**Who it is for**
- Small machine shops and training labs that buy a handling robot from our catalogue and install and service it with hand tools.
- They load machines, move castings and teach robot programming.

**Product**
- A floor-mounted, six-axis industrial robot arm. The control cabinet is separate and already exists.
- 400 arms a year.
- Works cost: about €9,000 without the cabinet.

**Performance**
- Payload: 10 kg, gripper included, rated with its centre of mass at the tool flange.
- Reach: 1,419 mm from the waist axis to the wrist centre.
- Repeatability: ±0.1 mm.
- Total travel, waist to tool: at least 280°, 200°, 190°, 340°, 230° and 640°.
- Speed, in the same order: at least 175, 150, 175, 350, 240 and 430°/s.

**Size and mass**
- Under 250 kg.
- To enter machine doors, the last 350 mm behind the wrist centre is at most 200 mm wide.
- Tool flange at most 125 mm from the wrist centre.

**Fits and supplies**
- Floor plate: four M16 threads on a 340 mm square.
- Tool flange: ISO 9409-1-40-4-M6.
- Cabinet leads: two size 24B rectangular connectors. The cabinet supplies 220 V for the drives, and 24 V and 5 V for auxiliaries.
- Tool outlets beyond the elbow: 24 V, six signals, and 6 bar air in 4 mm tube.

**Safety**
- Every axis holds its position when power fails.
- Waist, shoulder and elbow have hard stops that take a runaway at full speed with full load.
- No loss of position after a night without power.

**Environment and service**
- Indoor workshop with dust, oil mist and coolant splashes.
- Wearing parts, hard stops and grease can be serviced, and the axes zeroed, on site.

# The design

### What 10 kg at full stretch asks

The payload weighs 100 N. Stretched level, the flange is 575 + √(790² + 160²) = 1,381 mm from the shoulder, so the payload takes 138 Nm there. I allow 70 kg for the moving links, centred half a metre out: 343 Nm more. The shoulder must hold about 480 Nm.

At the elbow the payload's lever is 806 mm, or 81 Nm. With the links I estimate 170 Nm. At the bend axis the payload takes only 100 N × 0.11 m = 11 Nm.

### One-sided arm, with the forearm above the elbow

A forked upper arm would support each joint on both sides, but needs a second bearing and an aligned seat at each. Cycloidal reducers have main bearings that carry tilting loads, so a one-sided arm can do; the tilt still has to be worked out against their ratings. It also leaves the far side free for a motor on each joint's own axis.

The elbow's drive and the forearm's roll drive both need room. The elbow hub has a radius of 86 mm and the housing round the roll axis 74 mm. Stacked, they put the roll axis 160 mm above the elbow. Reach is then 145 + 575 + √(680² + 160²) = 1,419 mm.

### Getting thirteen lines past the joints

At the waist, an outside loop would be dragged round the base. I take the harness up the middle, through a fixed tube. The lines fill 695 mm² of the 1,520 mm² in its 44 mm mouth. The waist motor therefore stands beside the axis and drives a hollow reducer through gears of 32 and 88 teeth. From a loop in the base to their next grip in the turret, the lines have a free metre to take the 160° of twist each way.

Hollow drives at shoulder and elbow would hide the harness there too, but each would need another gear or belt stage beside the joint. The cost aim rules that out. The lines pass these joints outside, in 42 mm corrugated conduit, which can snag and will wear; their loops must be checked over the full travel before release.

In the forearm only four thin lines remain. They run through the hollow roll gear inside a 22 mm bore guide tube, which turns with the forearm and keeps them off the fast shaft. The roll twists them 190° over 0.41 m, or 463° a metre; I specify lines for 540.

### Six drives

| Axis | Reducer | Motor | Rated torque |
|---|---|---|---|
| Waist | 32.54, after 2.75 in gears | 2 kW | 485 Nm |
| Shoulder | 102 | 2 kW | 550 Nm |
| Elbow | 81 | 1 kW | 220 Nm |
| Roll | 50, after 1.5 in a belt | 400 W | 39 Nm |
| Bend | 80 | 200 W | 34 Nm |
| Twist | 50 | frameless | 15 Nm |

The shoulder's rating is 6.4 Nm × 102 × 0.85 = 555 Nm, rounded down. The first three reducers are cycloidal, for shock and stiffness. The wrist has strain wave gears, which are light and short.

Every motor has a spring brake. The shoulder's holds 15 × 102 = 1,530 Nm and the elbow's 8 × 81 = 648 Nm, well above the static loads.

The upper arm hangs on six M14 screws, on a 96 mm circle. At 80 kN each, friction holds 0.15 × 6 × 80 kN × 48 mm = 3,460 Nm against a peak of 1,500.

### A wrist short enough for the flange

A housed 60 mm servo with a brake is 110 mm long. The gear and flange take 54 mm ahead of the motor. Even with the flange at the permitted 125 mm, the motor's back would stand 39 mm behind the wrist centre. Its edge, 30 mm off the axis, would be at a radius of 49 mm. The wrist housing is 41 mm inside, and would have to grow by at least 8 mm all round. So the twist motor is a frameless 50 mm stator in a turned cartridge, with its own bearings, brake and encoder. The flange comes to 110 mm.

The bend motor lies across the forearm. Along it, the motor would need a bevel gear. With its shaft it takes 140 mm of the width, and a belt under the near cover drives the gear in the fork's cheek. Over both covers the forearm measures 2 × (66 + 0.8 + 21.5) = 177 mm.

### Iron below the elbow, aluminium beyond it

The mass limit is generous, so the base is grey iron and the turret and upper arm are ductile iron: cheap, stiff and well damped. Beyond the elbow each kilogram loads two drives. Elbow housing, forearm and wrist housing are A356, heat treated to T6.

At 400 a year, sand casting suits all six. Die-casting tools would cost too much per arm, and welded links would need long jigs and stress relief. Sand casting asks for draft, 1° to 1.5° on most faces, walls of about 6 mm, openings for the cores and 2 to 3 mm of stock on milled faces.

Flat covers and the bend motor's plate are laser-cut. Shafts, tubes and the cartridge are turned. The waist gears are hobbed, case-hardened 16MnCr5.

### Stops

Under the turret a steel dog meets a 25 mm pin in the base at 170° either way. The pin wears a polyurethane sleeve. I estimate 550 J from the stretched, loaded arm, taken at about 45 kN; this must be tested. The pin is soft C45, so that it bends rather than snaps. 45 kN on its 33 mm lever will bend it, as 20 kN will the elbow's, so before testing it has to be worked out that the bent pins still catch. At 28° of waist angle a notch in the skirt stands above it, and it can be drawn without lifting the turret.

The shoulder has two polyurethane buffers, 28 mm across and 25 high. Each takes about 100 J, which is the loaded arm at 100°/s. At 174°/s the energy is three times that. Larger buffers would take travel or room from the turret, so as drawn I rely on the controller to brake before the limits. That isn't enough, as a runaway arm can hurt someone: before release both buffers must grow to take these 300 J, the drive's push and the arm's weight, and may use up the 25° by which the shoulder's travel exceeds the brief. Their size and seats have to be worked out, then tested at full speed with full load.

The elbow has a sleeved 18 mm pin between two lugs. The bend has two sleeves on a bar across the fork.

### Seals, supply and position

O-rings, lip seals and V-rings close the gear rooms, and flat gaskets seal every cover but the upper arm's. The base panel takes the two 24B connectors, coded so that they can't be swapped. A box on the elbow carries the tool socket and the air fitting. Two lithium cells in the base keep all six encoders counting without power.

### Assembly and service

The turret receives the waist gear upside down and goes onto the base, which lies on an open stand. Shoulder drive and upper arm follow. The elbow is built on a bench with its drives, then mounted; forearm, wrist and twist drive come next. The harness is laid before the covers close.

Slots in the motor plates tension both belts. The roll belt runs inside its motor's four screws, so a key reaches them with the belt taut. Each axis is zeroed with a 6 mm gauge pin, or with a key in two notches.

### Check against the brief

- **Payload:** met on holding torque, by estimate: 480 of 550 Nm at the shoulder, 170 of 220 at the elbow. Motor heating is to be tested.
- **Reach:** met, 1,419 mm.
- **Repeatability:** to be tested. The waist gears' 0.16 mm of backlash gives 0.16 / 88 / 32.54 × 1,419 = 0.08 mm at the wrist. The reducers' lost motion has yet to be added.
- **Travel:** met: 320, 225, 220, 380, 260 and 720°. Larger shoulder buffers may leave 200 of the 225°, and a roll stop 340 of the 380°, which is still enough.
- **Speed:** met by the drives' ratings: 199, 174, 199, 392, 272 and 480°/s.
- **Mass:** estimated at 173 kg; to be weighed.
- **Forearm width:** met, 177 mm.
- **Flange distance:** met, 110 mm, or 122 mm over the removable disc on it.
- **Floor, tool flange, cabinet and tool outlets:** met: four holes for M16 on a 340 mm square; four M6 on a 40 mm circle; two 24B connectors; a 12-pole socket and a 10 bar fitting for 4 mm tube.
- **Holding without power:** met by six brakes. The roll's holds 1.3 × 75 = 97 Nm, the bend's 1.3 × 80 = 104 and the twist's 0.5 × 50 = 25, against the payload's 11 at most.
- **Hard stops:** missed at the shoulder for a full-speed runaway. Waist and elbow are to be tested.
- **Position after power loss:** met by the cells, while they last: a resistor holds them to 33 mA, so a 14-hour night takes at most 0.5 Ah, of about 2 in an AA lithium cell.
- **Dust and splashes:** to be tested.
- **On-site service:** met for stops, belts and zeroing, by the notch, slots and gauge holes. To change the roll belt, the four lines that run through it must first be unplugged. Missed for the grease of the roll and bend gears, which are closed units without ports. Before release both must be ordered with a grease port and an outlet, reached through the elbow housing and the forearm; the ways to them and the extra cost have to be worked out. Changing a worn conduit is to be tested.
- **Works cost:** not costed; this must be done before release, against the €9,000. Sand castings, standard servos, outside conduits and laser-cut covers serve it.

The model still has the small shoulder buffers, and still lacks a roll stop, the grease ports and outlets for the roll and bend gears and the ways to them.

Two more points stay open. The roll gear's bearing alone carries the forearm. I estimate 252 Nm of tilt at the steepest permitted ramp, against 258 allowed in service. With so little to spare, the ramps must be set from weighed parts before release, and a longer tool needs gentler ones. A braked stop gives an estimated 330 Nm, under a third of the bearing's static rating; this is to be tested. The roll axis has no hard stop, so only the controller protects its lines from overtwisting. It must get a pin and a dog, for which the brief's 340° leaves 20°.

design.py (build123d, millimetres) builds the pieces and their assembly, and ends with product, the parts list, where each made piece names the folder of its shop programs. Its other words: bodies: what moves as one, the first standing still; joins: how the copies of a body hold; joints: a tree, each at 0 in the pose drawn; couples: gears, screws, belts and cables; cables: drawn only; order: each copy with the way it comes from, and how far; show: about six seconds of the product at work; stands: false if it is held, hung or bolted down; mounted: what a wall, door or bench holds; part_of: the larger machine; yearly: how many are made in a year; spec: the ratings, loads, sizes and flows of such a product; drives: what moves each axis; tools: tool points with their payload; unit: two parts of one bought reducer or screw. Part 1 of 5:

FILE: design.py
"""Six-axis industrial robot arm: 10 kg payload, 1,419 mm reach."""
import math
from bisect import bisect
from functools import cache
from itertools import accumulate
from typing import NamedTuple

from build123d import *


# ---------------------------------------------------------------- axes
SHOULDER_X, SHOULDER_Z = 145, 548      # J2 from the J1 axis and from the floor
UPPER_ARM = 575                        # J2 to J3
ELBOW_OFFSET = 160                     # J3 to the J4 axis
FOREARM = 680                          # J3 to the wrist centre, along J4
FLANGE = 110                           # wrist centre to the tool flange
LEAN, DIP, BEND = 69.5, 2.5, 90
PAYLOAD = 10

STOCK, COVER_STOCK = 3, 2              # machining stock on castings
DRAFT = 1.5
LEAD_IN = 0.6                          # chamfer at the mouth of every seat
EDGE_BREAK = 0.3                       # the milled edges of the links that a hand meets are broken by this much in the programs
TIGHT = SLIDING = 0.02                 # each ball bearing has one ring pressed by this much; the other slides with this play, and floats
BONDED = 0.04                          # the play of a seat for retaining compound
DOWEL_TRAVEL = 1                       # a dowel's slot is this much longer than the dowel is thick
ZERO_PIN, ZERO_NOTCH = 6, 3            # every axis is zeroed by a gauge pin in two reamed holes, or by a key as wide in two notches of this depth
GASKET_SHEET, GASKET = 1, 0.8          # flat gaskets as cut and as squeezed
LIP = 0.6                              # what a seal's lip is pressed back
V_RING, V_FITTED = (6, 6.5), 8         # V-rings of the slim form VL: width and height of the body, and from its back to the counterface, which is 20 wider than the shaft
PITCH = {2.5: 0.45, 3: 0.5, 4: 0.7, 5: 0.8, 6: 1, 8: 1.25, 10: 1.5, 12: 1.5, 14: 2, 16: 2}      # M12 is fine
CLEARANCE = {2.5: 2.9, 3: 3.4, 4: 4.5, 5: 5.5, 6: 6.6, 8: 9, 10: 11, 14: 15.5, 16: 18}
HEAD = {2.5: 4.5, 3: 5.5, 4: 7, 5: 8.5, 6: 10, 8: 13, 10: 16, 14: 21, 16: 24}
COUNTERBORE = {3: 6.5, 4: 8, 5: 10, 6: 11, 8: 15}
CUT = Mode.SUBTRACT


# ---------------------------------------------------------------- work planes, named for the way they look
def level(z, x=0, y=0):
    return Plane((x, y, z), (1, 0, 0), (0, 0, 1))


def under(z, x=0, y=0):
    return Plane((x, y, z), (1, 0, 0), (0, 0, -1))


def near(y, x=0, z=0):
    return Plane((x, y, z), (1, 0, 0), (0, -1, 0))


def far(y, x=0, z=0):
    return Plane((x, y, z), (1, 0, 0), (0, 1, 0))


def ahead(x, y=0, z=0):
    return Plane((x, y, z), (0, 1, 0), (1, 0, 0))


def astern(x, y=0, z=0):
    return Plane((x, y, z), (0, 1, 0), (-1, 0, 0))


def polar(r, angle):
    return r * math.cos(math.radians(angle)), r * math.sin(math.radians(angle))


def ring(d, count, start=0):
    return [polar(d / 2, start + 360 * k / count) for k in range(count)]


def corners(w, h, x=0, y=0):
    return [(x + a * w / 2, y + b * h / 2) for a, b in ((-1, -1), (1, -1), (1, 1), (-1, 1))]


def lean(height, draft=DRAFT):
    return height * math.tan(math.radians(draft))


# ---------------------------------------------------------------- sketches
def outline(points):
    """A closed sketch through (x, y), or (x, y, radius) where the corner is rounded."""
    if sum(a[0] * b[1] - a[1] * b[0] for a, b in zip(points, points[1:] + points[:1])) < 0:
        points = points[::-1]
    path = []
    for before, here, after in zip(points[-1:] + points[:-1], points, points[1:] + points[:1]):
        p = Vector(*here[:2])
        if len(here) < 3 or not here[2]:
            path.append((p,))
            continue
        a, b = (Vector(*before[:2]) - p).normalized(), (Vector(*after[:2]) - p).normalized()
        half = math.acos(a.dot(b)) / 2
        leg = here[2] / math.tan(half)
        path.append((p + a * leg, p + (a + b).normalized() * here[2] * (1 / math.sin(half) - 1), p + b * leg))
    edges = []
    for here, after in zip(path, path[1:] + path[:1]):
        if len(here) == 3:
            edges.append(Edge.make_three_point_arc(*here))
        if (here[-1] - after[0]).length > 1e-6:
            edges.append(Edge.make_line(here[-1], after[0]))
    return Face(Wire(edges))


def oblong(w, h, r=0, x=0, y=0):
    return outline([(*p, r) for p in corners(w, h, x, y)])


def disc(d, x=0, y=0):
    return Face(Wire.make_circle(d / 2, Plane((x, y, 0))))


def hexagon(flats):
    return outline(ring(flats / math.cos(math.radians(30)), 6))


def egg(r1, r2, span, x=0):
    """Two circles, the second further along x by span, joined by their tangents."""
    angle = math.degrees(math.acos((r1 - r2) / span))
    (ax, ay), (bx, by) = polar(r1, angle), polar(r2, angle)
    a, b, c, d = (x + ax, ay), (x + ax, -ay), (x + span + bx, -by), (x + span + bx, by)
    return Face(Wire([Edge.make_three_point_arc(a, (x - r1, 0), b), Edge.make_line(b, c),
                      Edge.make_three_point_arc(c, (x + span + r2, 0), d), Edge.make_line(d, a)]))


def toothed(module, teeth, backlash):
    """An involute spur gear of 20 degrees, with a tooth on +x."""
    pitch, pressure = module * teeth / 2, math.radians(20)
    base, root, tip = pitch * math.cos(pressure), pitch - 1.25 * module, pitch + module
    involute = lambda r: math.tan(a := math.acos(min(base / r, 1))) - a
    half = lambda r: math.degrees((math.pi * module / 2 - backlash) / (2 * pitch) + involute(pitch) - involute(r))
    radii, edges = [root + (tip - root) * k / 4 for k in range(5)], []
    for k in range(teeth):
        mid, step = 360 * k / teeth, 360 / teeth
        up, down = [polar(r, mid - half(r)) for r in radii], [polar(r, mid + half(r)) for r in radii[::-1]]
        edges += [Edge.make_spline([Vector(p) for p in up]), Edge.make_three_point_arc(up[-1], polar(tip, mid), down[0]),
                  Edge.make_spline([Vector(p) for p in down]),
                  Edge.make_three_point_arc(down[-1], polar(root, mid + step / 2), polar(root, mid + step - half(root)))]
    return Face(Wire(edges))


def section(x, y0, y1, z0, z1, above, below):
    """A full oval across x, widest at z = 0 and drafted from there; above, below: 2 is an ellipse, 4 nearly square."""
    y, half, edges = (y0 + y1) / 2, (y1 - y0) / 2, []
    for high, power in ((z1, above), (z0, below)):
        draft, turns = lean(abs(high)), [k * math.pi / 400 for k in range(401)]
        rise = [abs(math.sin(t)) ** (2 / power) if 0 < k < 400 else 0 for k, t in enumerate(turns)]
        fine = [Vector(x, y + (half - draft * r) * math.copysign(abs(math.cos(t)) ** (2 / power), math.cos(t)), high * r) for t, r in zip(turns, rise)]
        run = [0, *accumulate((b - a).length for a, b in zip(fine, fine[1:]))]
        spots = [(bisect(run, s := run[-1] * k / 12) - 1, s) for k in range(1, 12)]
        points = [fine[0], *(fine[i] + (fine[i + 1] - fine[i]) * ((s - run[i]) / (run[i + 1] - run[i])) for i, s in spots), fine[-1]]
        ways = [Vector(0, -draft, way * high).normalized() * (run[-1] / 12) for way in (1, -1)]
        edges.append(Edge.make_spline(points, ways, parameters=list(range(13)), scale=False))
    return Face(Wire(edges))


# ---------------------------------------------------------------- features, used inside BuildPart
def spin(profile, plane=Plane.XY, mode=Mode.ADD):
    """Revolves a profile of (radius, height) about the plane's normal."""
    revolve(Plane(plane.origin, plane.x_dir, -plane.y_dir) * outline(profile), Axis(plane.origin, plane.z_dir), mode=mode)


def boss(sketch, plane, height, draft=0, mode=Mode.ADD):
    """Extrudes a sketch from the plane; a negative height goes behind it, and a negative draft widens."""
    if not draft:
        extrude(plane * sketch, height, dir=plane.z_dir, mode=mode)
    elif draft < 0:
        wider = Face(sketch.outer_wire().offset_2d(lean(abs(height), -draft), Kind.INTERSECTION))
        boss(wider, plane.offset(height), -height, -draft, mode)
    else:
        drafted = Solid.extrude_taper(sketch, (0, 0, abs(height)), draft)
        add(plane * (drafted if height > 0 else drafted.mirror(Plane.XY)), mode=mode)


def sleeve(outer, inner, z0, z1, plane=Plane.XY, mode=Mode.ADD):
    spin([(inner / 2, z0), (outer / 2, z0), (outer / 2, z1), (inner / 2, z1)], plane, mode)


class Holes(NamedTuple):
    """A pattern of holes that go in against the plane's normal. Threads are plain, at the major diameter."""
    plane: Plane
    spots: list
    d: float
    depth: float
    thread: float = 0        # the depth that is tapped
    through: bool = False
    sunk: tuple = ()         # a counterbore: diameter, depth
    reamed: bool = False
    name: str = ""
    point: float = 140       # the drill's

    def at(self, place):
        return self._replace(plane=Plane(place * self.plane.location))

    @property
    def drill(self):
        return round(self.d - PITCH[self.d], 2) if self.thread else self.d

    def tools(self):
        r, core = self.d / 2, self.drill / 2
        mouth = [(0, 0), (self.sunk[0] / 2, 0), (self.sunk[0] / 2, -self.sunk[1]), (r, -self.sunk[1])] if self.sunk else [(0, 0), (r, 0)]
        step = [(r, -self.thread), (core, -self.thread)] if 0 < self.thread < self.depth else []
        end = [(core if step else r, -self.depth), (0, -self.depth - (0 if self.through else lean(core, 90 - self.point / 2)))]
        tool = Solid.revolve(Plane.XZ * outline(mouth + step + end), 360, Axis.Z)
        return [tool.moved(self.plane.location * Pos(*p)) for p in self.spots]

    def threads(self):
        ends = lambda p, z: [round(v, 3) for v in self.plane.from_local_coords((*p, z))]
        return [{"male": False, "d": self.d, "pitch": PITCH[self.d], "from": ends(p, 0), "to": ends(p, -self.thread)} for p in self.spots if self.thread]


class Seat(NamedTuple):
    """A stepped round bore: (diameter, height of its floor, "H7" if it fits) from the mouth inward; cored: the hole that is there before."""
    plane: Plane
    steps: list
    cored: float = 0
    top: float = STOCK + 1
    name: str = ""
    lead_in: float = LEAD_IN

    def at(self, place):
        return self._replace(plane=Plane(place * self.plane.location))

    def tools(self):
        profile, mouth = [(0, self.top)], self.top
        for d, floor, *fit in self.steps:
            profile += [(d / 2 + self.lead_in, mouth), (d / 2, mouth - self.lead_in)] if fit else [(d / 2, mouth)]
            profile.append((d / 2, mouth := floor))
        return [Solid.revolve(Plane.XZ * outline(profile + [(0, mouth)]), 360, Axis.Z).moved(self.plane.location)]


class Flat(NamedTuple):
    """A milled face or pocket: all that stands on the plane within w by h, as a cutter of that diameter leaves it; fits: its flanks take a finish pass."""
    plane: Plane
    w: float
    h: float
    cutter: float = 50
    top: float = STOCK + 1
    name: str = ""
    fits: bool = False

    def tools(self):
        return [Solid.extrude(oblong(self.w, self.h, self.cutter / 2), (0, 0, self.top)).moved(self.plane.location)]


class Screws(NamedTuple):
    """A screwed joint: the plane is the face between its two pieces, and the heads stand grip above it."""
    plane: Plane
    spots: list
    size: float
    length: float
    grip: float
    name: str = ""

    def at(self, place):
        return self._replace(plane=Plane(place * self.plane.location))

    def tapped(self, through=0):
        thread = math.ceil(self.length - self.grip + 1.5 * PITCH[self.size])
        depth = through or thread + math.ceil(3 * PITCH[self.size])
        return Holes(self.plane, self.spots, self.size, depth, through or thread, bool(through), name=self.name)

    def cleared(self, sunk=0, gap=0):
        """The holes of the piece under the heads; sunk: the depth of its counterbores; gap: what lies between it and the face."""
        return Holes(self.plane.offset(self.grip + sunk), self.spots, CLEARANCE[self.size], self.grip + sunk - gap, 0, True,
                     (COUNTERBORE[self.size], sunk) if sunk else (), name=self.name)

    def places(self, height=None):
        return [self.plane.location * Pos(*p, self.grip if height is None else height) for p in self.spots]


def machine(cuts):
    for cut in cuts:
        add(cut.tools(), mode=CUT)


def keyway(w, reach, z0, z1, plane=Plane.XY, mode=CUT):
    """A key, or its way, on +x out to reach from the axis."""
    boss(oblong(reach, w, x=reach / 2), plane.offset(z0), z1 - z0, mode=mode)


ARM = Pos(SHOULDER_X, 0, SHOULDER_Z) * Rot(0, -90 - LEAN, 0)        # x from J2 to J3
ELBOW = Pos((ARM * Pos(UPPER_ARM, 0, 0)).position) * Rot(0, DIP, 0)  # on J3, x along the forearm
FORE = ELBOW * Pos(FOREARM, 0, ELBOW_OFFSET)                         # at the wrist centre
WRIST = FORE * Rot(0, BEND, 0) * ahead(0).location                   # z toward the flange, x along J5


# ================================================================ bought drives; z points toward the output
class Reducer(NamedTuple):
    """A closed reducer. Its flange stands on z = 0; the body behind it is its pilot."""
    flange: tuple            # diameter, thickness
    back: tuple              # diameter, length behind z = 0
    front: tuple             # diameter, height of the case
    output: tuple            # diameter, height of the output face
    core: float              # the bore of the output, in which the input turns
    ratio: float
    case_screws: Screws
    output_screws: Screws


def in_threes(d, spread):
    return [polar(d / 2, side + k * spread) for side in (0, 180) for k in (-1, 0, 1)]


# The reducers have the envelopes, masses and ratings of catalogue units of their class
# J2 and J3 are of the compact series; their carriers' screws and grease ways, J3's seal seat, J4's input hub and the flanges of J3, J5 and J6 are made to order, to suit the links
J1_GEAR = Reducer((222, 20), (182, 12), (182, 36), (160, 46), 76, 32.54,
                  Screws(level(0), ring(208, 8, 22.5), 10, 35, 20, "J1 reducer case"), Screws(level(46), ring(125, 9), 10, 35, 18, "J1 reducer carrier"))
J2_GEAR = Reducer((190, 24), (160, 18), (160, 34), (135, 40), 44, 102,
                  Screws(level(0), ring(175, 16, 11.25), 8, 35, 24, "J2 reducer case"), Screws(level(40), in_threes(96, 33), 14, 45, 26, "J2 reducer carrier"))
J3_GEAR = Reducer((145, 18), (122, 14), (122, 32), (105, 44), 44, 81,
                  Screws(level(0), ring(135, 16, 11.25), 6, 30, 18, "J3 reducer case"), Screws(level(44), in_threes(70, 33), 10, 45, 30, "J3 reducer carrier"))
J4_GEAR = Reducer((115, 9), (90, 27), (90, 18), (76, 21), 48, 50,
                  Screws(level(0), ring(102, 12, 15), 4, 20, 9, "J4 reducer case"), Screws(level(21), ring(57, 12), 4, 16, 9, "J4 reducer output"))
J5_GEAR = Reducer((84, 7), (70, 8), (66, 11), (56, 13), 30, 80,
                  Screws(level(0), ring(77, 12, 15), 3, 14, 7, "J5 reducer case"), Screws(under(-13), ring(40, 8, 22.5), 4, 12, 5.5, "J5 reducer output"))
J6_GEAR = Reducer((72, 7), (59, 20), (56, 8), (48, 23), 24, 50,
                  Screws(level(0), ring(66, 8, 22.5), 3, 14, 7, "J6 reducer case"), Screws(under(-23), ring(40, 8, 22.5), 3, 12, 6, "J6 reducer output"))
RUN = 0.3                    # the gap drawn between the parts of a bought unit
RACE = (3, 4)                # a reducer's main bearing is drawn as a rib of its case in a groove of its output: depth, width
CORD, GROOVE = 2, (2.6, 1.5)  # O-rings: their cord, and the width and depth of their face grooves
BIG_SHAFT, BIG_KEY, SHAFT_COLLAR = (22, 55), (6, 13.5), 8
SMALL_SHAFT, SMALL_KEY = (14, 30), (5, 9)
J1_HOLLOW, J1_SLEEVE, J1_SLEEVE_Z = 60, 108, -31
CARRIER_SEALS = {"J1": 106, "J2": 61.4, "J3": 46.4}      # the grooves in the carriers' faces lie inside their screws, which stay dry
GREASE_WAYS, WAY_D, WAY_SEAL = {"J2": polar(52, -112), "J3": (0, -33)}, 5, 7.4      # grease leaves through these carriers, by a hole with its own O-ring
WHEEL_SCREWS = Screws(under(J1_SLEEVE_Z), ring(96, 6), 5, 16, 10, "centre wheel")
J4_HOLLOW, J4_INPUT, J4_INPUT_Z = 29, J4_GEAR.core, -33.5
SHAFT_SCREWS = Screws(under(J4_INPUT_Z), ring(42, 6), 3, 10, 5, "drive shaft")
J2_HUB, J3_HUB, J6_HUB = -44, -40, 9      # where the input's bore for the motor shaft begins
J3_NOSE, J3_NOSE_Z = 114, 24               # the case is stepped down for the elbow's V-ring, level with its screws' heads
J5_STUB = 26
J6_SHAFT, J6_FLAT = 8, 3.3


def reducer_case(gear, bore):
    (flange, thick), (back, length), (front, height) = gear.flange, gear.back, gear.front
    with BuildPart() as case:
        spin([(bore / 2, -length), (back / 2 - 1, -length), (back / 2, 1 - length), (back / 2, 0), (flange / 2, 0),
              (flange / 2, thick), (front / 2, thick), (front / 2, height), (bore / 2, height)])
        sleeve(bore + 1, bore - 2 * RACE[0], 0, RACE[1])
        if flange > 120:
            sleeve(back + 2 * GROOVE[0], back, 0, GROOVE[1], mode=CUT)
        machine([gear.case_screws.cleared()])
    return case.part


def reducer_output(gear, z0, z1, groove=0, way=None):
    with BuildPart() as output:
        r, bore = gear.output[0] / 2, gear.core / 2 + RUN
        spin([(bore, z0), (r - 0.5, z0), (r, z0 + 0.5), (r, z1 - 0.5), (r - 0.5, z1), (bore, z1)])
        sleeve(2 * r + 1, 2 * (r - RACE[0]), -RUN, RACE[1] + RUN, mode=CUT)
        if groove:
            sleeve(groove + 2 * GROOVE[0], groove, z1 - GROOVE[1], z1, mode=CUT)
        if way:
            sleeve(WAY_D, 0, z0, z1, level(0, *way), CUT)
            sleeve(WAY_SEAL + 2 * GROOVE[0], WAY_SEAL, z1 - GROOVE[1], z1, level(0, *way), CUT)
        machine([gear.output_screws.tapped()])
    return output.part


def make_j1_reducer_case():
    return reducer_case(J1_GEAR, J1_GEAR.output[0] + 2 * RUN)


def make_j1_reducer_carrier():
    return reducer_output(J1_GEAR, -22, J1_GEAR.output[1], CARRIER_SEALS["J1"])


def make_j1_reducer_input():
    with BuildPart() as gear:
        sleeve(J1_GEAR.core, J1_HOLLOW, J1_SLEEVE_Z, 10)
        sleeve(J1_SLEEVE, J1_HOLLOW, J1_SLEEVE_Z, J1_SLEEVE_Z + 8)
        machine([WHEEL_SCREWS.tapped(8)])
    return gear.part


def keyed_input(gear, mouth, end):
    """The input gear of a cycloidal reducer: it slides on the motor's keyed shaft and is drawn up by a screw in its middle."""
    with BuildPart() as input_gear:
        bore = BIG_SHAFT[0] / 2 + 0.01
        spin([(bore + LEAD_IN, mouth), (gear.core / 2, mouth), (gear.core / 2, end + 10), (3.3, end + 10), (3.3, end), (bore, end), (bore, mouth + LEAD_IN)])
        keyway(BIG_KEY[0] + 0.02, BIG_KEY[1] + 0.3, mouth, end)
    return input_gear.part


def make_j2_reducer_case():
    return reducer_case(J2_GEAR, J2_GEAR.output[0] + 2 * RUN)


def make_j2_reducer_carrier():
    return reducer_output(J2_GEAR, -30, J2_GEAR.output[1], CARRIER_SEALS["J2"], GREASE_WAYS["J2"])


def make_j2_reducer_input():
    return keyed_input(J2_GEAR, J2_HUB, J2_SHAFT_END)


def make_j3_reducer_case():
    with BuildPart() as case:
        add(reducer_case(J3_GEAR, J3_GEAR.output[0] + 2 * RUN))
        sleeve(J3_GEAR.flange[0], J3_NOSE, J3_NOSE_Z, J3_GEAR.front[1], mode=CUT)
    return case.part


def make_j3_reducer_carrier():
    return reducer_output(J3_GEAR, -22, J3_GEAR.output[1], CARRIER_SEALS["J3"], GREASE_WAYS["J3"])


def make_j3_reducer_input():
    return keyed_input(J3_GEAR, J3_HUB, J3_SHAFT_END)


def make_j4_reducer_case():
    return reducer_case(J4_GEAR, J4_GEAR.output[0] + 2 * RUN)


def make_j4_reducer_output():
    return reducer_output(J4_GEAR, -26, J4_GEAR.output[1])


def make_j4_reducer_input():
    with BuildPart() as generator:
        sleeve(J4_INPUT, J4_HOLLOW, J4_INPUT_Z, J4_GEAR.output[1] - 2)
        machine([SHAFT_SCREWS.tapped()])
    return generator.part


def wrist_case(gear):
    """The two wrist units look the other way: their output is behind the flange, and the front is a cover round the input."""
    with BuildPart() as case:
        add(reducer_case(gear, gear.output[0] + 2 * RUN))
        sleeve(gear.front[0], gear.core + 2 * RUN, gear.front[1] - 2, gear.front[1])
    return case.part


def make_j5_reducer_case():
    return wrist_case(J5_GEAR)


def make_j5_reducer_output():
    return reducer_output(J5_GEAR, -J5_GEAR.output[1], J5_GEAR.front[1] - 2 - RUN)


def make_j5_reducer_input():
    with BuildPart() as generator:
        sleeve(J5_GEAR.core, 0, -10, J5_GEAR.front[1] + 1)
        sleeve(SMALL_SHAFT[0], 0, 0, J5_STUB)
        keyway(*SMALL_KEY, J5_GEAR.front[1], J5_STUB - 1, mode=Mode.ADD)
    return generator.part


def make_j6_reducer_case():
    return wrist_case(J6_GEAR)


def make_j6_reducer_output():
    return reducer_output(J6_GEAR, -J6_GEAR.output[1], J6_GEAR.front[1] - 2 - RUN)


def d_shape(d, flat, z0, z1):
    """The bore for a shaft with a flat on +x."""
    with BuildPart() as bore:
        sleeve(d + 0.02, 0, z0, z1)
        boss(oblong(d, d, x=flat + 0.01 + d / 2), level(z0), z1 - z0, mode=CUT)
    return bore.part


def make_j6_reducer_input():
    with BuildPart() as generator:
        sleeve(J6_GEAR.core, CLEARANCE[3], -9, J6_HUB)
        add(d_shape(J6_SHAFT, J6_FLAT, -5, J6_HUB), mode=CUT)
    return generator.part


# Servos of 130 frame: pilot 110, bolt circle 145. Servos of 60 frame: pilot 50, bolt circle 70.
BIG_PILOT, BIG_FLANGE, BIG_BODY, BIG_RIB, BIG_FINS = 110, 168, 148, 88, 44
BIG_MOTOR_SCREWS = Screws(under(0), ring(145, 4, 45), 8, 25, 12, "motor")
LONG_MOTOR, SHORT_MOTOR = 194, 125
SMALL_FRAME, SMALL_PILOT = 60, 50
SMALL_MOTOR_SPOTS = ring(70, 4, 45)
J4_MOTOR_LENGTH, J5_MOTOR_LENGTH = 140, 110
SHAFT_END_THREAD = Holes(level(BIG_SHAFT[1]), [(0, 0)], 6, 20, 16)
PLUG_ANGLE, PLUG_REACH, PLUG_SPOTS = 22, 96, (30, 62)      # the motors' two plugs
PLATE_PAD_ANGLE, PLATE_PAD_W, PLATE_PAD_ENDS = 292, 20, (60, 24)      # the raised pad for the rating plate; how far it stays from the flange and from the tail
MOTOR_BOSS = (21, 27)      # a cast boss keeps each motor screw's hole out of the grease room: diameter, depth from the motor's face


def big_servo(length):
    with BuildPart() as case:
        boss(disc(BIG_FLANGE), Plane.XY, -BIG_MOTOR_SCREWS.grip)
        spin([(0, 0), (BIG_BODY / 2, 0), (BIG_BODY / 2, 4 - length), (BIG_BODY / 2 - 4, -length), (0, -length)])
        with BuildSketch(level(-BIG_MOTOR_SCREWS.grip - 6)):
            with PolarLocations(BIG_BODY / 2, BIG_FINS, 180 / BIG_FINS):
                Rectangle(10, 5)
        extrude(amount=BIG_MOTOR_SCREWS.grip + 18 - length, mode=CUT)
        with BuildSketch(level(-BIG_MOTOR_SCREWS.grip)):
            with PolarLocations(BIG_RIB - 12, 4):
                RectangleRounded(24, 13, 3)
        extrude(amount=BIG_MOTOR_SCREWS.grip + 2 - length)
        boss(oblong(24, PLATE_PAD_W, 1, BIG_RIB - 12), level(-PLATE_PAD_ENDS[0]).rotated((0, 0, PLATE_PAD_ANGLE)), sum(PLATE_PAD_ENDS) - length)
        for spot in BIG_MOTOR_SCREWS.spots:
            boss(disc(16, *spot), level(-BIG_MOTOR_SCREWS.grip), -length, mode=CUT)
        for back in PLUG_SPOTS:
            sleeve(24, 0, 60, PLUG_REACH, Plane((0, 0, back - length), (0, 0, 1), (*polar(1, PLUG_ANGLE), 0)))
        spin([(0, 0), (BIG_PILOT / 2, 0), (BIG_PILOT / 2, 4), (BIG_PILOT / 2 - 1, 5), (0, 5)])
        sleeve(BIG_PILOT + 2 * GROOVE[0], BIG_PILOT, -GROOVE[1], 0, mode=CUT)
        sleeve(BIG_SHAFT[0] + 2 * RUN, 0, -20, 5, mode=CUT)
        sleeve(70 + 2 * RUN, 0, 45 - length, -20, mode=CUT)
        machine([BIG_MOTOR_SCREWS.cleared()])
    return case.part


def motor_bosses(motor):
    """Leaves them standing in a cored room."""
    d, depth = MOTOR_BOSS
    for spot in BIG_MOTOR_SCREWS.spots:
        spin([(0, 0), (d / 2 + lean(depth, 3), 0), (d / 2, depth, 3), (0, depth)], Plane(motor * Pos(*spot)), CUT)


def big_rotor(length):
    with BuildPart() as rotor:
        r, end = BIG_SHAFT[0] / 2, BIG_SHAFT[1]
        spin([(0, 45 + RUN - length), (35, 45 + RUN - length), (35, -20 - RUN), (r, -20 - RUN), (r, 5 + RUN), (r + 2, 5 + RUN), (r + 2, SHAFT_COLLAR), (r, SHAFT_COLLAR), (r, end - 1),
              (r - 1, end), (0, end)])
        keyway(*BIG_KEY, end - 36, end - 4, mode=Mode.ADD)
        machine([SHAFT_END_THREAD])
    return rotor.part


SMALL_FLANGE_THREADS = Holes(level(0), SMALL_MOTOR_SPOTS, 5, 10, 10, True)


def small_servo(length):
    with BuildPart() as case:
        boss(oblong(SMALL_FRAME, SMALL_FRAME, 5), Plane.XY, -10)
        boss(oblong(SMALL_FRAME, SMALL_FRAME, 20), level(-10), 10 - length)
        boss(disc(SMALL_PILOT), Plane.XY, 3)
        boss(oblong(12, 26, 2, SMALL_FRAME / 2 - 1), level(14 - length), 24)
        sleeve(SMALL_SHAFT[0] + 2 * RUN, 0, -14, 3, mode=CUT)
        sleeve(30 + 2 * RUN, 0, 40 - length, -14, mode=CUT)
        machine([SMALL_FLANGE_THREADS])
    return case.part


def small_rotor(length):
    with BuildPart() as rotor:
        r, end = SMALL_SHAFT[0] / 2, SMALL_SHAFT[1]
        spin([(0, 40 + RUN - length), (15, 40 + RUN - length), (15, -14 - RUN), (r, -14 - RUN), (r, end - 0.5), (r - 0.5, end), (0, end)])
        keyway(*SMALL_KEY, end - 20, end - 2, mode=Mode.ADD)
    return rotor.part


def make_main_servo():
    return big_servo(LONG_MOTOR)


def make_main_servo_rotor():
    return big_rotor(LONG_MOTOR)


def make_j3_servo():
    return big_servo(SHORT_MOTOR)


def make_j3_servo_rotor():
    return big_rotor(SHORT_MOTOR)


def make_j4_servo():
    return small_servo(J4_MOTOR_LENGTH)


def make_j4_servo_rotor():
    return small_rotor(J4_MOTOR_LENGTH)


def make_j5_servo():
    return small_servo(J5_MOTOR_LENGTH)


def make_j5_servo_rotor():
    return small_rotor(J5_MOTOR_LENGTH)


class Stop(NamedTuple):
    """A pin of soft, tough steel under a polyurethane sleeve. It bears the drive's peak torque; in a runaway it bends, and is then drawn out by its thread and renewed."""
    d: float
    depth: float
    height: float
    sleeve: float

    def seat(self, place):
        return Seat(level(0), [(self.d + BONDED, -self.depth, "H7")], top=0, name="stop pin").at(place)

    def profile(self):
        return chamfered([(0, -self.depth), (self.d / 2, -self.depth, C), (self.d / 2, self.height, C), (0, self.height)], 1)

    def thread(self):
        return Holes(level(self.height), [(0, 0)], 8, 16, 12, name="drawing thread")


WAIST_STOP = Stop(25, 40, 40, 36)      # takes the 550 J of the stretched, loaded arm and its drive within 13 mm, at about 45 kN
ELBOW_STOP = Stop(18, 40, 38, 28)      # takes the loaded forearm's 100 J within 7 mm, at under 20 kN

# Conduit fitting for 42 mm corrugated tube; buffers, ports and earth points
CONDUIT, FITTING = 42, (64, 7)
FITTING_SCREWS = Screws(level(0), corners(48, 48), 4, 10, 3, "conduit fitting")
PAD_BUFFER, PAD_SCREW = (28, 25), Screws(level(0), [(0, 0)], 6, 16, 4, "buffer")
PORT = Holes(level(0), [(0, 0)], 6, 10, 10, True, name="grease port")
EARTH_SCREW = Screws(level(0), [(0, 0)], 6, 10, 1.6, "earth screw")


def port(plane, depth, thread=0):
    return PORT._replace(plane=plane, depth=depth, thread=thread or depth, through=not thread)


def zero_hole(plane, depth, through=False):
    return Holes(plane, [(0, 0)], ZERO_PIN, depth, through=through, reamed=True, name="zero pin")


def zero_notch(face, radius, angle, length):
    """A notch in a round rim, that long behind its face"""
    floor = face.location * Rot(0, 0, angle) * Pos(radius - ZERO_NOTCH + ZERO_PIN, 0, -length)
    return Flat(Plane(floor), 2 * ZERO_PIN, ZERO_PIN, 5, length, "zero notch")


def dowel_slot(face, spot, centre, dowel, depth):
    """Holds a dowel only across its line to the centre that locates the piece, so that their distance may stray"""
    floor = face.location * Pos(*spot, -depth) * Rot(0, 0, math.degrees(math.atan2(spot[1] - centre[1], spot[0] - centre[0])))
    return Flat(Plane(floor), dowel + DOWEL_TRAVEL, dowel + SLIDING, dowel + SLIDING, depth, "dowel slot", True)


def grease_way(face, spot):
    """A groove in a carrier's seat, from its middle to the port at that spot of the face."""
    along = face.location * Rot(0, 0, math.degrees(math.atan2(spot[1], spot[0]))) * Pos(math.hypot(*spot) / 2, 0, -2)
    return Flat(Plane(along), math.hypot(*spot) + 7, 12, 10, 2, "grease way")


# ================================================================ base
FOOT, FOOT_H, FOOT_R = 384, 24, 20
ANCHORS = Screws(level(0), corners(340, 340), 16, FOOT_H + 3, FOOT_H + 3, "anchor")      # four holes of 18 on a 340 square; the screws' length in the floor is left off
DRUM_R, DRUM_TOP_R, DRUM_H, BASE_WALL = 189, 185, 244, 6
BASE_PARTING, FOOT_BORE = 20, 356
BOX_X, BOX_STEP, BOX_W, NECK_W, BOX_TOP = -296, -234, 232, 196, 219
J1_SEAT_Z = DRUM_H + 2
J1_AT = level(J1_SEAT_Z).location * Rot(0, 0, 100) * Rot(180, 0, 0)             # output down, x toward the J1 motor
DECK_Z = J1_SEAT_Z - J1_GEAR.output[1]
DECK_UNDER, DECK_RIM = DECK_Z - J1_GEAR.output_screws.grip, 9                    # the deck thickens from its rim to its hub, against the arm's tilting moment
TUBE_D, TUBE_BORE, TUBE_FLANGE, TUBE_TOP = 56, 48, (84, 5), 317
TUBE_AT = level(DECK_UNDER).location
TUBE_SCREWS = Screws(under(0), ring(72, 4, 45), 5, 12, TUBE_FLANGE[1], "cable tube")
TUBE_BUSH = (54, 44, 6)                                                          # a rounded plastic lip in each mouth of the tube: diameter, bore, height
# The harness, line by line: its diameter, where it lies in the base and the tube, and where in the conduits
HARNESS = {
    "J1 power": (12, (-5, -14), None), "J1 feedback": (6, (0, 17), None), "J2 power": (12, (8, -2), None), "J2 feedback": (6, (16, 6), None),
    "J3 power": (10, (9, 13), (3, 11)), "J3 feedback": (6, (6, -16), (1, 0)), "J4 power": (9, (-4, 2), (11, -4)), "J4 feedback": (6, (13, -12), (12, 6)),
    "J5": (10, (-9, 12), (-11, -1)), "J6": (10, (-15, 2), (2, -11)), "tool": (6, (-15, -8), (-8, -11)),
    "air": (4, (18, -1), (-5, 6)), "earth": (4.5, (0, 10), (-7, 12)),
}
# In the elbow box the hybrids of J5 and J6 lose their common sheath, and go on as four thin lines that twist and bend easily:
# each one's diameter, and where it lies on the way into the rear cap
WRIST_LINES = {"J5 power": (6, (3.5, 3.5)), "J5 feedback": (5, (-3.5, 3.5)), "J6 power": (6, (3.5, -3.5)), "J6 feedback": (5, (-3.5, -3.5))}
LINE_D = {name: line[0] for name, line in (HARNESS | WRIST_LINES).items()}
# A bracket under the deck holds the harness clamp where the lines come in from the box
BRACKET_AT, BRACKET_T, BRACKET_BEND = under(DECK_UNDER).location, 3, 3
BRACKET_X, BRACKET_W, CLAMP_D, CLAMP_SPOT = -82, 64, 48, (80, 120)
BRACKET_SCREWS = Screws(level(0), [(-66, -24), (-66, 24)], 6, 12, BRACKET_T, "harness bracket")
CLAMP_AT = BRACKET_AT * ahead(BRACKET_X, *CLAMP_SPOT).location
BASE_EARTH_AT = under(DECK_UNDER, *polar(78, 120)).location                      # reached through the panel's opening
# Spent grease leaves under J1's carrier by a gallery, drilled along a rib of the deck, to a taper plug in the far side of the drum
OUTLET_ANGLE, OUTLET_R, GALLERY_MOUTH, GALLERY_RIB, GALLERY_RIB_LENGTH = 80, 49, 186, 22, 100
J1_OUTLET, OUTLET_PLUG = polar(OUTLET_R, OUTLET_ANGLE), (12, 10)
GALLERY_AT = Plane(Rot(0, 0, OUTLET_ANGLE) * ahead(GALLERY_MOUTH, 0, (DECK_Z + DECK_UNDER) / 2).location)
GALLERY = Holes(GALLERY_AT, [(0, 0)], OUTLET_PLUG[0], GALLERY_MOUTH - OUTLET_R + 3, OUTLET_PLUG[1] + 3, name="grease gallery", point=118)
PANEL, PANEL_T, PANEL_Z = (226, 192), 4, 119
PANEL_AT = astern(BOX_X - GASKET, 0, PANEL_Z).location
PANEL_WINDOW = (196, 162)
PANEL_SCREWS = Screws(level(-GASKET), corners(212, 178) + [(0, 89), (0, -89)], 5, 12, PANEL_T + GASKET, "connector panel")
HOOD_SPOTS, HOOD_CUTOUT = [(-72, 8), (72, 8)], (35, 112)                         # size 24B housings: screws on 130 by 32
HOOD_SCREWS = Screws(level(0), corners(32, 130), 4, 10, 6, "connector housing")
HOOD_ATS = [Pos(*spot, PANEL_T) for spot in HOOD_SPOTS]
CODING = {"power": [(-12, 48), (12, 48)], "feedback": [(-12, 48), (12, -48)]}    # pins that keep each hood off the other housing
EARTH_STUD = EARTH_SCREW._replace(plane=level(PANEL_T, 0, 60), length=20)        # through the panel, with a tag for each lead and a nut
AIR_UNION, AIR_INLET = 12, (-18, -50)
LID, LID_T, LID_X, LID_WINDOW = (56, 216), 1.5, -265, (36, 152)
LID_AT = level(BOX_TOP + GASKET, LID_X).location
LID_SCREWS = Screws(level(-GASKET), corners(26, 200), 4, 8, LID_T + GASKET, "battery lid")
BOARD_T, BATTERY_BOARD, STANDOFF = 1.6, (140, 28), (4.2, 8)                      # the board hangs under the lid and lifts out with it
CELLS, CELL_PEGS = [(-30.5, 4), (30.5, 4)], [(-23.25, 6), (23.23, -6)]           # two AA holders, and the pegs of each
BOARD_SCREWS = Screws(under(LID_T - STANDOFF[1]).rotated((0, 0, 90)), [(-66, 0), (66, 0)], 3, 8, BOARD_T, "battery board")
BASE_STOP_AT, STOP_BOSS = level(BOX_TOP, -206).location, 54                      # the dog meets it at 170 degrees either way
J1_ZERO = polar(204, 166)                                                        # through the turret's skirt into the top of the box
BONDING_HOLE = Holes(ahead(FOOT / 2, 0, 14), [(0, 0)], 6, 15, 15, True, name="bonding point")      # for the cell's earth strap


@cache
def base_skin():
    with BuildPart() as skin:
        spin([(0, BASE_PARTING), (DRUM_R + 40, BASE_PARTING), (DRUM_R + 40, FOOT_H), (DRUM_R, FOOT_H, 20), (DRUM_TOP_R, DRUM_H + STOCK), (0, DRUM_H + STOCK)])
        boss(oblong(FOOT, FOOT, FOOT_R), level(BASE_PARTING), FOOT_H - BASE_PARTING)
        boss(oblong(FOOT, FOOT, FOOT_R), level(BASE_PARTING), DRUM_H, 1, Mode.INTERSECT)
        boss(oblong(FOOT, FOOT, FOOT_R), level(BASE_PARTING), -BASE_PARTING - STOCK, DRAFT)
        box = [(BOX_X - STOCK - 2.5, BOX_W / 2 + 2, 5), (BOX_STEP + 2, BOX_W / 2 + 2, 10), (BOX_STEP + 18, NECK_W / 2 + 2, 10),
               (-159, NECK_W / 2 + 2, 24), polar(DRUM_R - 2, 138)]
        boss(outline(box + [(p[0], -p[1], *p[2:]) for p in box[::-1]]), level(BASE_PARTING), BOX_TOP + STOCK - BASE_PARTING, 1)
        for spot in ANCHORS.spots:
            boss(disc(34, *spot), level(FOOT_H), 2, 20)
        spin([(0, DECK_Z + 4 + STOCK), (90, DECK_Z + 4 + STOCK), (96, DECK_Z - 4, 6), (DRUM_TOP_R - 8, DECK_Z - 4, 8), (DRUM_TOP_R - 6.5, DRUM_H + 4), (0, DRUM_H + 4)], mode=CUT)
        sleeve(GALLERY_RIB, 0, -GALLERY_RIB_LENGTH, -BASE_WALL / 2, GALLERY_AT)
    return skin.part


@cache
def base_room():
    with BuildPart() as room:
        inner, deck = DRUM_R - BASE_WALL, DECK_Z - 4 - DECK_RIM
        spin([(0, -STOCK), (FOOT_BORE / 2, -STOCK), (FOOT_BORE / 2, 12), (inner, 28, 10), (inner - 3, deck, 10), (92, DECK_UNDER - STOCK), (TUBE_D / 2 - STOCK, DECK_UNDER - STOCK),
              (TUBE_D / 2 - STOCK, DECK_Z + 4 + STOCK), (0, DECK_Z + 4 + STOCK)])
        boss(oblong(NECK_W - 2 * BASE_WALL - 4, 152, 14), astern(-130, 0, 104), -BOX_X - 150)
        boss(oblong(BOX_W - 2 * BASE_WALL - 4, 182, 14), astern(BOX_STEP - BASE_WALL, 0, PANEL_Z), BOX_STEP - BOX_X - BASE_WALL - 14)
        with BuildPart(mode=Mode.PRIVATE) as neck:
            boss(oblong(NECK_W - 2 * BASE_WALL - 4, 50, 8), astern(-160, 0, BOX_TOP - 34), 85)
            sleeve(2 * DRUM_R - 4, 0, 0, BOX_TOP, mode=CUT)
            sleeve(20, 0, -18, 0, level(BOX_TOP, *J1_ZERO), CUT)
        add(neck.part)
        sleeve(STOP_BOSS, 0, -WAIST_STOP.depth - 8, 0, Plane(BASE_STOP_AT), CUT)
        sleeve(GALLERY_RIB, 0, -GALLERY_RIB_LENGTH, 0, GALLERY_AT, CUT)
        boss(oblong(*PANEL_WINDOW, 14), astern(BOX_X + 20, 0, PANEL_Z), 20 + STOCK + 4)
        boss(oblong(*LID_WINDOW, 8), level(BOX_TOP - 20, LID_X), 20 + STOCK)
    return room.part


DRAINS = Holes(level(DECK_Z - 4), ring(280, 6, 30), 6.6, 14, through=True, name="drain")
BASE_CUTS = [
    Flat(under(0), 560, 480, 80, name="foot"),
    Holes(under(0), ANCHORS.spots, CLEARANCE[16], FOOT_H + 2, through=True, name="anchor"),
    Flat(under(BASE_PARTING + 0.5, 0, FOOT / 2 + 8), 120, 20, 16, BASE_PARTING + 0.5, "datum edge"),
    Seat(under(DECK_UNDER), [(180, 0)], TUBE_D - 2 * STOCK, name="underside of the deck"),
    Seat(under(DECK_UNDER), [(TUBE_D + 2 * GROOVE[0], -GROOVE[1])], TUBE_D - 2 * STOCK, 0, "seat of the tube's O-ring"),
    J1_GEAR.output_screws.at(J1_AT).cleared(),
    EARTH_SCREW.at(BASE_EARTH_AT).tapped(),
    TUBE_SCREWS.at(TUBE_AT).tapped(),
    BRACKET_SCREWS.at(BRACKET_AT).tapped(),
    Seat(level(DRUM_H), [(2 * DRUM_TOP_R + 4, 0)], 2 * DRUM_TOP_R - 20, name="rim"),
    Seat(level(DECK_Z), [(190, 4), (J1_GEAR.output[0] + 0.02, 0, "H7"), (TUBE_D + 0.02, -20, "H7")], TUBE_D - 2 * STOCK, 4 + STOCK + 1, "reducer seat"),
    grease_way(level(DECK_Z), J1_OUTLET),
    Holes(level(DECK_Z), [J1_OUTLET], WAY_D, DECK_Z - GALLERY_AT.origin.Z, name="way down to the gallery"),
    Flat(level(BOX_TOP, -249), 120, 260, 20, name="top of the box"),
    *(Seat(level(FOOT_H, *spot), [(32, 0)], CLEARANCE[16], 2.5, "seat of an anchor") for spot in ANCHORS.spots),
    LID_SCREWS.at(LID_AT).tapped(12),
    WAIST_STOP.seat(BASE_STOP_AT),
    zero_hole(level(BOX_TOP, *J1_ZERO), 12),
    Flat(astern(BOX_X, 0, PANEL_Z), 350, 260, top=STOCK + 5, name="panel face"),
    PANEL_SCREWS.at(PANEL_AT).tapped(),
]


def casting(skin, room, cuts):
    with BuildPart() as piece:
        add(skin)
        add(room, mode=CUT)
        machine(cuts)
    return piece.part


def make_base():
    return casting(base_skin(), base_room(), [DRAINS, BONDING_HOLE, *BASE_CUTS, GALLERY])


# ================================================================ turret
SKIRT_R, SKIRT_Z, SKIRT_TOP, COLLAR_R, TURRET_WALL = 212, 263, 274, 186, 6
SHOULDER_R, SHOULDER_NEAR, SHOULDER_FAR, J2_SEAT_Y = 120, -53, 22, -40
# height; rear, front; near side, far side; fullness of the far and the near half
TURRET_ROWS = [(268, -184, 184, -184, 184, 2, 2), (300, -183, 184, -178, 184, 2, 2), (333, -176, 185, -152, 183, 2, 2.3), (366, -150, 192, -128, 176, 2.1, 2.8),
               (399, -106, 209, -118, 154, 2.3, 3.1), (432, -60, 232, -116, 104, 2.6, 3.2), (465, -14, 250, -115, 52, 2.9, 3.3), (498, 42, 250, -114, 18, 3, 3.3)]
WALL_Y, HOOD_FAR = -120, 26
HOOD_SIDE = [(-159, 292), (-159, 385, 6), (-53, 457), (60, 457), (60, 292)]
PEAK_SIDE, PEAK_T = [(-54, 440), (-54, 490, 4), (-16, 485, 10), (44, 476), (60, 440)], 36
SIDE_BOX_Y = -195
SIDE_BOX = [(-95, 308), (20, 303), (61, 354), (-10, 411), (-95, 363)]
SIDE_WINDOW = [(-82, 320, 8), (14, 316, 8), (44, 353, 8), (-11, 396, 8), (-82, 356, 8)]
COVER_T = 2
TURRET_COVER_AT = near(SIDE_BOX_Y - GASKET).location
TURRET_COVER_SCREWS = Screws(level(-GASKET), [(-88, 315), (12, 310), (46, 357), (-15, 401), (-88, 359)], 5, 12, COVER_T + GASKET, "turret cover")
(_ax, _az), (_bx, _bz) = SIDE_BOX[2:4]
FITTING_SLOPE = math.degrees(math.atan2(_bz - _az, _ax - _bx))
TURRET_FITTING_AT = Pos((_ax + _bx) / 2, -162, (_az + _bz) / 2) * Rot(0, FITTING_SLOPE, 0) * Pos(0, 0, -1.5)
LUG_W, LUG_T, LUG_TOP = 45, 15, 688
RIM_BOSSES = [polar(SHOULDER_R - 10, angle) for angle in (45, -24)]
MOTOR_TURN = 158                   # the J2 and J3 motors about their axes
J2_AT = near(J2_SEAT_Y, SHOULDER_X, SHOULDER_Z).location
J2_MOTOR_AT = near(SHOULDER_FAR, SHOULDER_X, SHOULDER_Z).location * Rot(0, 0, MOTOR_TURN)
J2_SEAL_Y, J2_SEAL_ROOM = -49, 210      # the V-ring's back is sunk in the shoulder's face
J2_SHAFT_END = J2_SEAT_Y - SHOULDER_FAR + BIG_SHAFT[1]
MODULE, PINION_TEETH, WHEEL_TEETH, BACKLASH = 2, 32, 88, 0.08
J1_CENTRES = MODULE * (PINION_TEETH + WHEEL_TEETH) / 2
J1_PAD_Z, J1_PAD_R, GEAR_ROOM_TOP = 326, 88, 295
J1_MOTOR_XY = tuple((J1_AT * Pos(J1_CENTRES, 0, 0)).position)[:2]
J1_MOTOR_AT = Pos(*J1_MOTOR_XY, J1_PAD_Z) * Rot(0, 0, 190) * Rot(180, 0, 0)
WHEEL_BEARING, TUBE_SEAL = (80, 100, 10), (TUBE_D, 72, 8)
DOG, DOG_AT = (30, 36, 18), level(SKIRT_Z, 203).location
DOG_SCREWS = Screws(level(0), [(-2, -9), (-2, 9)], 8, 25, SKIRT_TOP - SKIRT_Z - 1, "stop dog")
# With the waist at 28 degrees, a notch in the skirt stands over the stop pin: pin and sleeve are drawn up into it and come out sideways
PIN_NOTCH_ANGLE, PIN_NOTCH = 152, (44, WAIST_STOP.sleeve + 4)
PIN_NOTCH_AT = Plane(Rot(0, 0, PIN_NOTCH_ANGLE) * under(SKIRT_TOP + 8, COLLAR_R + 1 + PIN_NOTCH[0] / 2).location)
DOG_BUSH = (12, 8.5, 10)           # a hardened dowel bush round each screw, half in the dog and half in the skirt, takes the blow
# The notch that the upper arm dips into at 145 degrees forward
NOTCH = [(28, 484), (108, 416), (215, 324), (330, 324), (330, 560), (28, 560)]
NOTCH_MOUTH = [(28, 484), (140, 410), (235, 392), (330, 392), (330, 560), (28, 560)]
NOTCH_SLOPE = math.degrees(math.atan2(NOTCH[1][1] - NOTCH[2][1], NOTCH[2][0] - NOTCH[1][0]))

# The upper arm meets a buffer just past each end of its range, and squeezes it by about half before it meets metal. A buffer bears the drive's peak torque
# and some 100 J, which is the stretched, loaded arm at 100 degrees a second; the controller brakes the axis before its limits
BUFFER_LEDGE = [(-16, 520), (-6, 472, 4), (26, 472), (60, 464), (60, 520)]           # the rear buffer stands free on a ledge of the peak
PEAK_RELIEF = Flat(level(478, -32, -94), 76, 36, 20, 16, "relief for the arm")      # behind the peak's near edge, for that buffer's stroke
BUFFER_ATS = [level(468, 12, -99).location, Pos(NOTCH[1][0], -96, NOTCH[1][1]) * Rot(0, NOTCH_SLOPE, 0) * Pos(44, 0, -3)]
MOTOR_CABLE_AT, MOTOR_BUSH = far(144, -136, 337), 32
MOTOR_LEADS = {"J1 power": (-7, 0), "J1 feedback": (0, -10), "J2 power": (7, 0), "J2 feedback": (0, 10)}
J2_ZERO = (-4, 130)                # from the axis, through the lug into the upright arm
J1_NIPPLE_AT = far(J1_MOTOR_XY[1] + J1_PAD_R - 1, J1_MOTOR_XY[0], 300)           # feeds the pinion's room
UPRIGHT = Plane((0, 0, 0), (0, 0, 1), (0, 1, 0))


def turret_body(wall=0):
    with BuildPart() as body:
        loft([UPRIGHT * section(z, x0 + 1.7 * wall, x1 - 1.2 * wall, y0 + 1.2 * wall, y1 - 1.6 * wall, *full) for z, x0, x1, y0, y1, *full in TURRET_ROWS])
    return body.part


def turret_reliefs(wall=0):
    """What is kept free: the cradle and the notch for the upper arm, and the niches for the J1 and J2 motors."""
    face = SHOULDER_NEAR - STOCK + wall + (STOCK if wall else 0)
    with BuildPart() as cradle:
        boss(disc(2 * (SHOULDER_R + 1 + wall)), near(face, SHOULDER_X, SHOULDER_Z), 150, -DRAFT)
        loft([near(y) * outline([(x - wall, z - wall - drop) for x, z in side]) for y, side, drop in ((face, NOTCH_MOUTH, 0), (-76 + wall, NOTCH, 0), (-200, NOTCH, 3))], ruled=True)
        loft([near(y) * outline([(x - wall - drop, z - wall - drop, *r) for x, z, *r in BUFFER_LEDGE]) for y, drop in ((face, 0), (-140, 1.5))])
    with BuildPart() as niche:
        boss(egg(J1_PAD_R + 4 + wall, J1_PAD_R + 10 + wall, 150), Plane(Pos(*J1_MOTOR_XY, J1_PAD_Z + STOCK + 1 - 3 * wall) * Rot(-1.1, 0, 0) * Rot(0, 0, 90)), 220)
        boss(disc(2 * (J1_PAD_R + 4 + wall)), far(SHOULDER_FAR + STOCK - 1.5 * wall, SHOULDER_X, SHOULDER_Z), 150, -DRAFT)
    return [cradle.part, niche.part]


@cache
def turret_skin():
    with BuildPart() as skin:
        add(turret_body())
        spin([(0, J1_SEAT_Z - COVER_STOCK), (COLLAR_R, J1_SEAT_Z - COVER_STOCK), (COLLAR_R, SKIRT_Z - 2), (SKIRT_R, SKIRT_Z - 1, 2), (SKIRT_R, SKIRT_TOP, 3), (COLLAR_R + 4, SKIRT_TOP + 1, 10),
              (COLLAR_R - 6, SKIRT_TOP + 13), (0, SKIRT_TOP + 13)])
        boss(outline(HOOD_SIDE), near(0), -WALL_Y, 1)
        boss(outline(HOOD_SIDE), near(0), -HOOD_FAR, 1)
        boss(outline(PEAK_SIDE), near(WALL_Y + PEAK_T), PEAK_T, 1)
        boss(disc(2 * J1_PAD_R, *J1_MOTOR_XY), level(SKIRT_TOP - 2), J1_PAD_Z + STOCK + 6 - SKIRT_TOP)
        spin([(0, -SHOULDER_FAR - STOCK), (SHOULDER_R - 1, -SHOULDER_FAR - STOCK, 8), (SHOULDER_R + 1, 0), (SHOULDER_R - 1, STOCK - SHOULDER_NEAR, 5), (0, STOCK - SHOULDER_NEAR)],
             near(0, SHOULDER_X, SHOULDER_Z))
        add(turret_reliefs(), mode=CUT)
        boss(outline([(*p, 4) for p in SIDE_BOX]), near(SIDE_BOX_Y - STOCK), SIDE_BOX_Y + STOCK + 100 - 2 * STOCK, -1)
        boss(oblong(LUG_W, 50, 5, SHOULDER_X, LUG_TOP - 25), near(SHOULDER_NEAR + LUG_T), LUG_T + STOCK, DRAFT)
        boss(disc(46), MOTOR_CABLE_AT, -94, -DRAFT)
        for x, z in RIM_BOSSES:
            spin([(0, -SHOULDER_FAR - STOCK), (18, -SHOULDER_FAR - STOCK), (19, 0, 20), (6, 34), (0, 34)], near(0, SHOULDER_X + x, SHOULDER_Z + z))
    return skin.part


@cache
def turret_room():
    """The cable room under the hood and in the pedestal, round the J1 gear housing."""
    w = TURRET_WALL
    with BuildPart() as room:
        add(turret_body(w))
        sleeve(2 * (COLLAR_R - 14), 0, J1_SEAT_Z + w, SKIRT_TOP)
        boss(outline([(-150, 302), (-150, 380, 6), (-50, 447), (40, 447), (40, 302)]), near(HOOD_FAR - w), HOOD_FAR - WALL_Y - 2 * w - 1)
        add(turret_reliefs(w), mode=CUT)
        boss(outline(SIDE_WINDOW), near(-100), -100 - SIDE_BOX_Y + STOCK)
        sleeve(2 * SHOULDER_R - 6, 0, -60, 60, near(0, SHOULDER_X, SHOULDER_Z), CUT)
        spin([(0, J1_SEAT_Z), (115, J1_SEAT_Z), (115, 274), (100, 284), (100, GEAR_ROOM_TOP + 10, 6), (60, GEAR_ROOM_TOP + 10, 6), (48, J1_PAD_Z - 4), (0, J1_PAD_Z - 4)], mode=CUT)
        sleeve(92, 0, J1_SEAT_Z, J1_PAD_Z, level(0, *J1_MOTOR_XY), CUT)
        for place in (*BUFFER_ATS, *(J1_MOTOR_AT * place for place in BIG_MOTOR_SCREWS.places(0))):
            sleeve(20, 0, -25, 10, Plane(place), CUT)
        for angle in (-25, 25, 180, 235):
            boss(oblong(100, 8, x=140), level(J1_SEAT_Z).rotated((0, 0, angle)), 46, mode=CUT)
        sleeve(18, 0, -50, 0, J1_NIPPLE_AT, CUT)
        sleeve(MOTOR_BUSH, 0, -104, 0, MOTOR_CABLE_AT)
    return room.part


@cache
def turret_gear_rooms():
    """The cored bores of both reducers, with stock."""
    with BuildPart() as waist:
        r = J1_GEAR.back[0] / 2 - STOCK
        spin([(0, J1_SEAT_Z - STOCK), (r, J1_SEAT_Z - STOCK), (r, GEAR_ROOM_TOP - STOCK), (47, GEAR_ROOM_TOP - STOCK), (47, GEAR_ROOM_TOP + 7), (27, GEAR_ROOM_TOP + 7),
              (27, J1_PAD_Z), (0, J1_PAD_Z)])
        sleeve(68, 0, 264, J1_PAD_Z - 9, level(0, *J1_MOTOR_XY))
    with BuildPart() as shoulder:
        r, seat = J2_GEAR.back[0] / 2 - STOCK, -J2_SEAT_Y
        spin([(0, STOCK - SHOULDER_NEAR), (93, STOCK - SHOULDER_NEAR), (93, seat + STOCK), (r, seat + STOCK), (r, seat - 22), (111, seat - 22, 6), (111, -6, 6),
              (BIG_PILOT / 2 - STOCK, -6), (BIG_PILOT / 2 - STOCK, -SHOULDER_FAR - STOCK), (0, -SHOULDER_FAR - STOCK)], near(0, SHOULDER_X, SHOULDER_Z))
        motor_bosses(J2_MOTOR_AT)
    return [waist.part, shoulder.part]


J2_NIPPLE_AT = far(SHOULDER_FAR, SHOULDER_X, SHOULDER_Z + 101)
TURRET_CUTS = [
    Seat(under(J1_SEAT_Z), [(2 * COLLAR_R + 4, 0), (J1_GEAR.back[0] + 0.02, J1_SEAT_Z - GEAR_ROOM_TOP, "H7")], J1_GEAR.back[0] - 2 * STOCK, 2 * STOCK, "J1 reducer seat"),
    Seat(under(GEAR_ROOM_TOP), [(J1_GEAR.back[0] - 4, 0)], 94, name="ceiling of the gear room"),
    Seat(under(GEAR_ROOM_TOP), [(WHEEL_BEARING[1] + SLIDING, -WHEEL_BEARING[2] - 0.5, "H7"), (93, -12), (TUBE_SEAL[1], -12 - TUBE_SEAL[2], "H7"), (TUBE_D + 4, -30)], 54, 0, "wheel bearing and tube seal"),
    J1_GEAR.case_screws.at(J1_AT).tapped(),
    Flat(under(SKIRT_Z, DOG_AT.position.X + 3), 38, 56, 12, name="seat of the dog"),
    *(Seat(under(SKIRT_Z, DOG_AT.position.X + x, y), [(DOG_BUSH[0] + SLIDING, -DOG_BUSH[2] / 2 - 0.2, "H7")], top=0, name="dowel bush") for x, y in DOG_SCREWS.spots),
    Flat(PIN_NOTCH_AT, *PIN_NOTCH, 24, PIN_NOTCH_AT.origin.Z - SKIRT_Z + 3, "notch for the stop pin"),
    zero_hole(under(SKIRT_Z - 2, *J1_ZERO), SKIRT_TOP - SKIRT_Z + 4, True),
    Holes(under(SKIRT_Z, DOG_AT.position.X), DOG_SCREWS.spots, CLEARANCE[8], SKIRT_TOP + 3 - SKIRT_Z, through=True, name="stop dog"),
    Flat(ahead(193, 0, SKIRT_Z + DOG_SCREWS.grip + 10), 42, 20, 10, 20, "seat of the dog's screws"),
    Seat(level(J1_PAD_Z, *J1_MOTOR_XY), [(100, -5), (74, 260 - J1_PAD_Z)], top=2 * STOCK, name="way for the pinion"),
    Seat(level(J1_PAD_Z, *J1_MOTOR_XY), [(2 * J1_PAD_R + 1, 0), (BIG_PILOT + 0.02, -6, "H7")], 100, 2 * STOCK, "J1 motor seat"),
    BIG_MOTOR_SCREWS.at(J1_MOTOR_AT).tapped(),
    PEAK_RELIEF,
    *(cut for place in BUFFER_ATS for cut in (Seat(level(0), [(PAD_BUFFER[0] + 4, 0)], top=PAD_BUFFER[1] + 3, name="buffer seat").at(place), PAD_SCREW.at(place).tapped())),
    Flat(near(SHOULDER_NEAR, SHOULDER_X, LUG_TOP - 14), 70, 44, 20, name="face of the lug"),
    Seat(near(0, SHOULDER_X, SHOULDER_Z), [(2 * SHOULDER_R + 1, -SHOULDER_NEAR), (J2_SEAL_ROOM, -J2_SEAL_Y), (J2_GEAR.flange[0] + 2, -J2_SEAT_Y),
                                           (J2_GEAR.back[0] + 0.02, -J2_SEAT_Y - 23, "H7")], J2_GEAR.back[0] - 2 * STOCK, STOCK + 1 - SHOULDER_NEAR, "J2 reducer seat"),
    J2_GEAR.case_screws.at(J2_AT).tapped(),
    zero_hole(near(SHOULDER_NEAR, SHOULDER_X + J2_ZERO[0], SHOULDER_Z + J2_ZERO[1]), LUG_T, True),
    Flat(near(SIDE_BOX_Y, -17, 360), 270, 140, name="cover face"),
    TURRET_COVER_SCREWS.at(TURRET_COVER_AT).tapped(),
    Seat(far(SHOULDER_FAR, SHOULDER_X, SHOULDER_Z), [(2 * J1_PAD_R + 2, 0), (BIG_PILOT + 0.02, -17, "H7")], BIG_PILOT - 2 * STOCK, name="J2 motor seat"),
    BIG_MOTOR_SCREWS.at(J2_MOTOR_AT).tapped(),
    *(Seat(plane, [(16, 0)], name="seat of a grease nipple") for plane in (J2_NIPPLE_AT, J1_NIPPLE_AT)),
    port(J2_NIPPLE_AT, 17),
    port(J1_NIPPLE_AT, 51, 10),
    Flat(Plane(TURRET_FITTING_AT * Pos(0, -8, 0)), 110, 82, 20, 15.5, "seat of the conduit fitting"),
    Seat(Plane(TURRET_FITTING_AT), [(CONDUIT, -20)], top=0, name="conduit way"),
    FITTING_SCREWS.at(TURRET_FITTING_AT).tapped(14),
]


def make_turret():
    return casting(turret_skin(), [turret_room(), *turret_gear_rooms()], TURRET_CUTS)
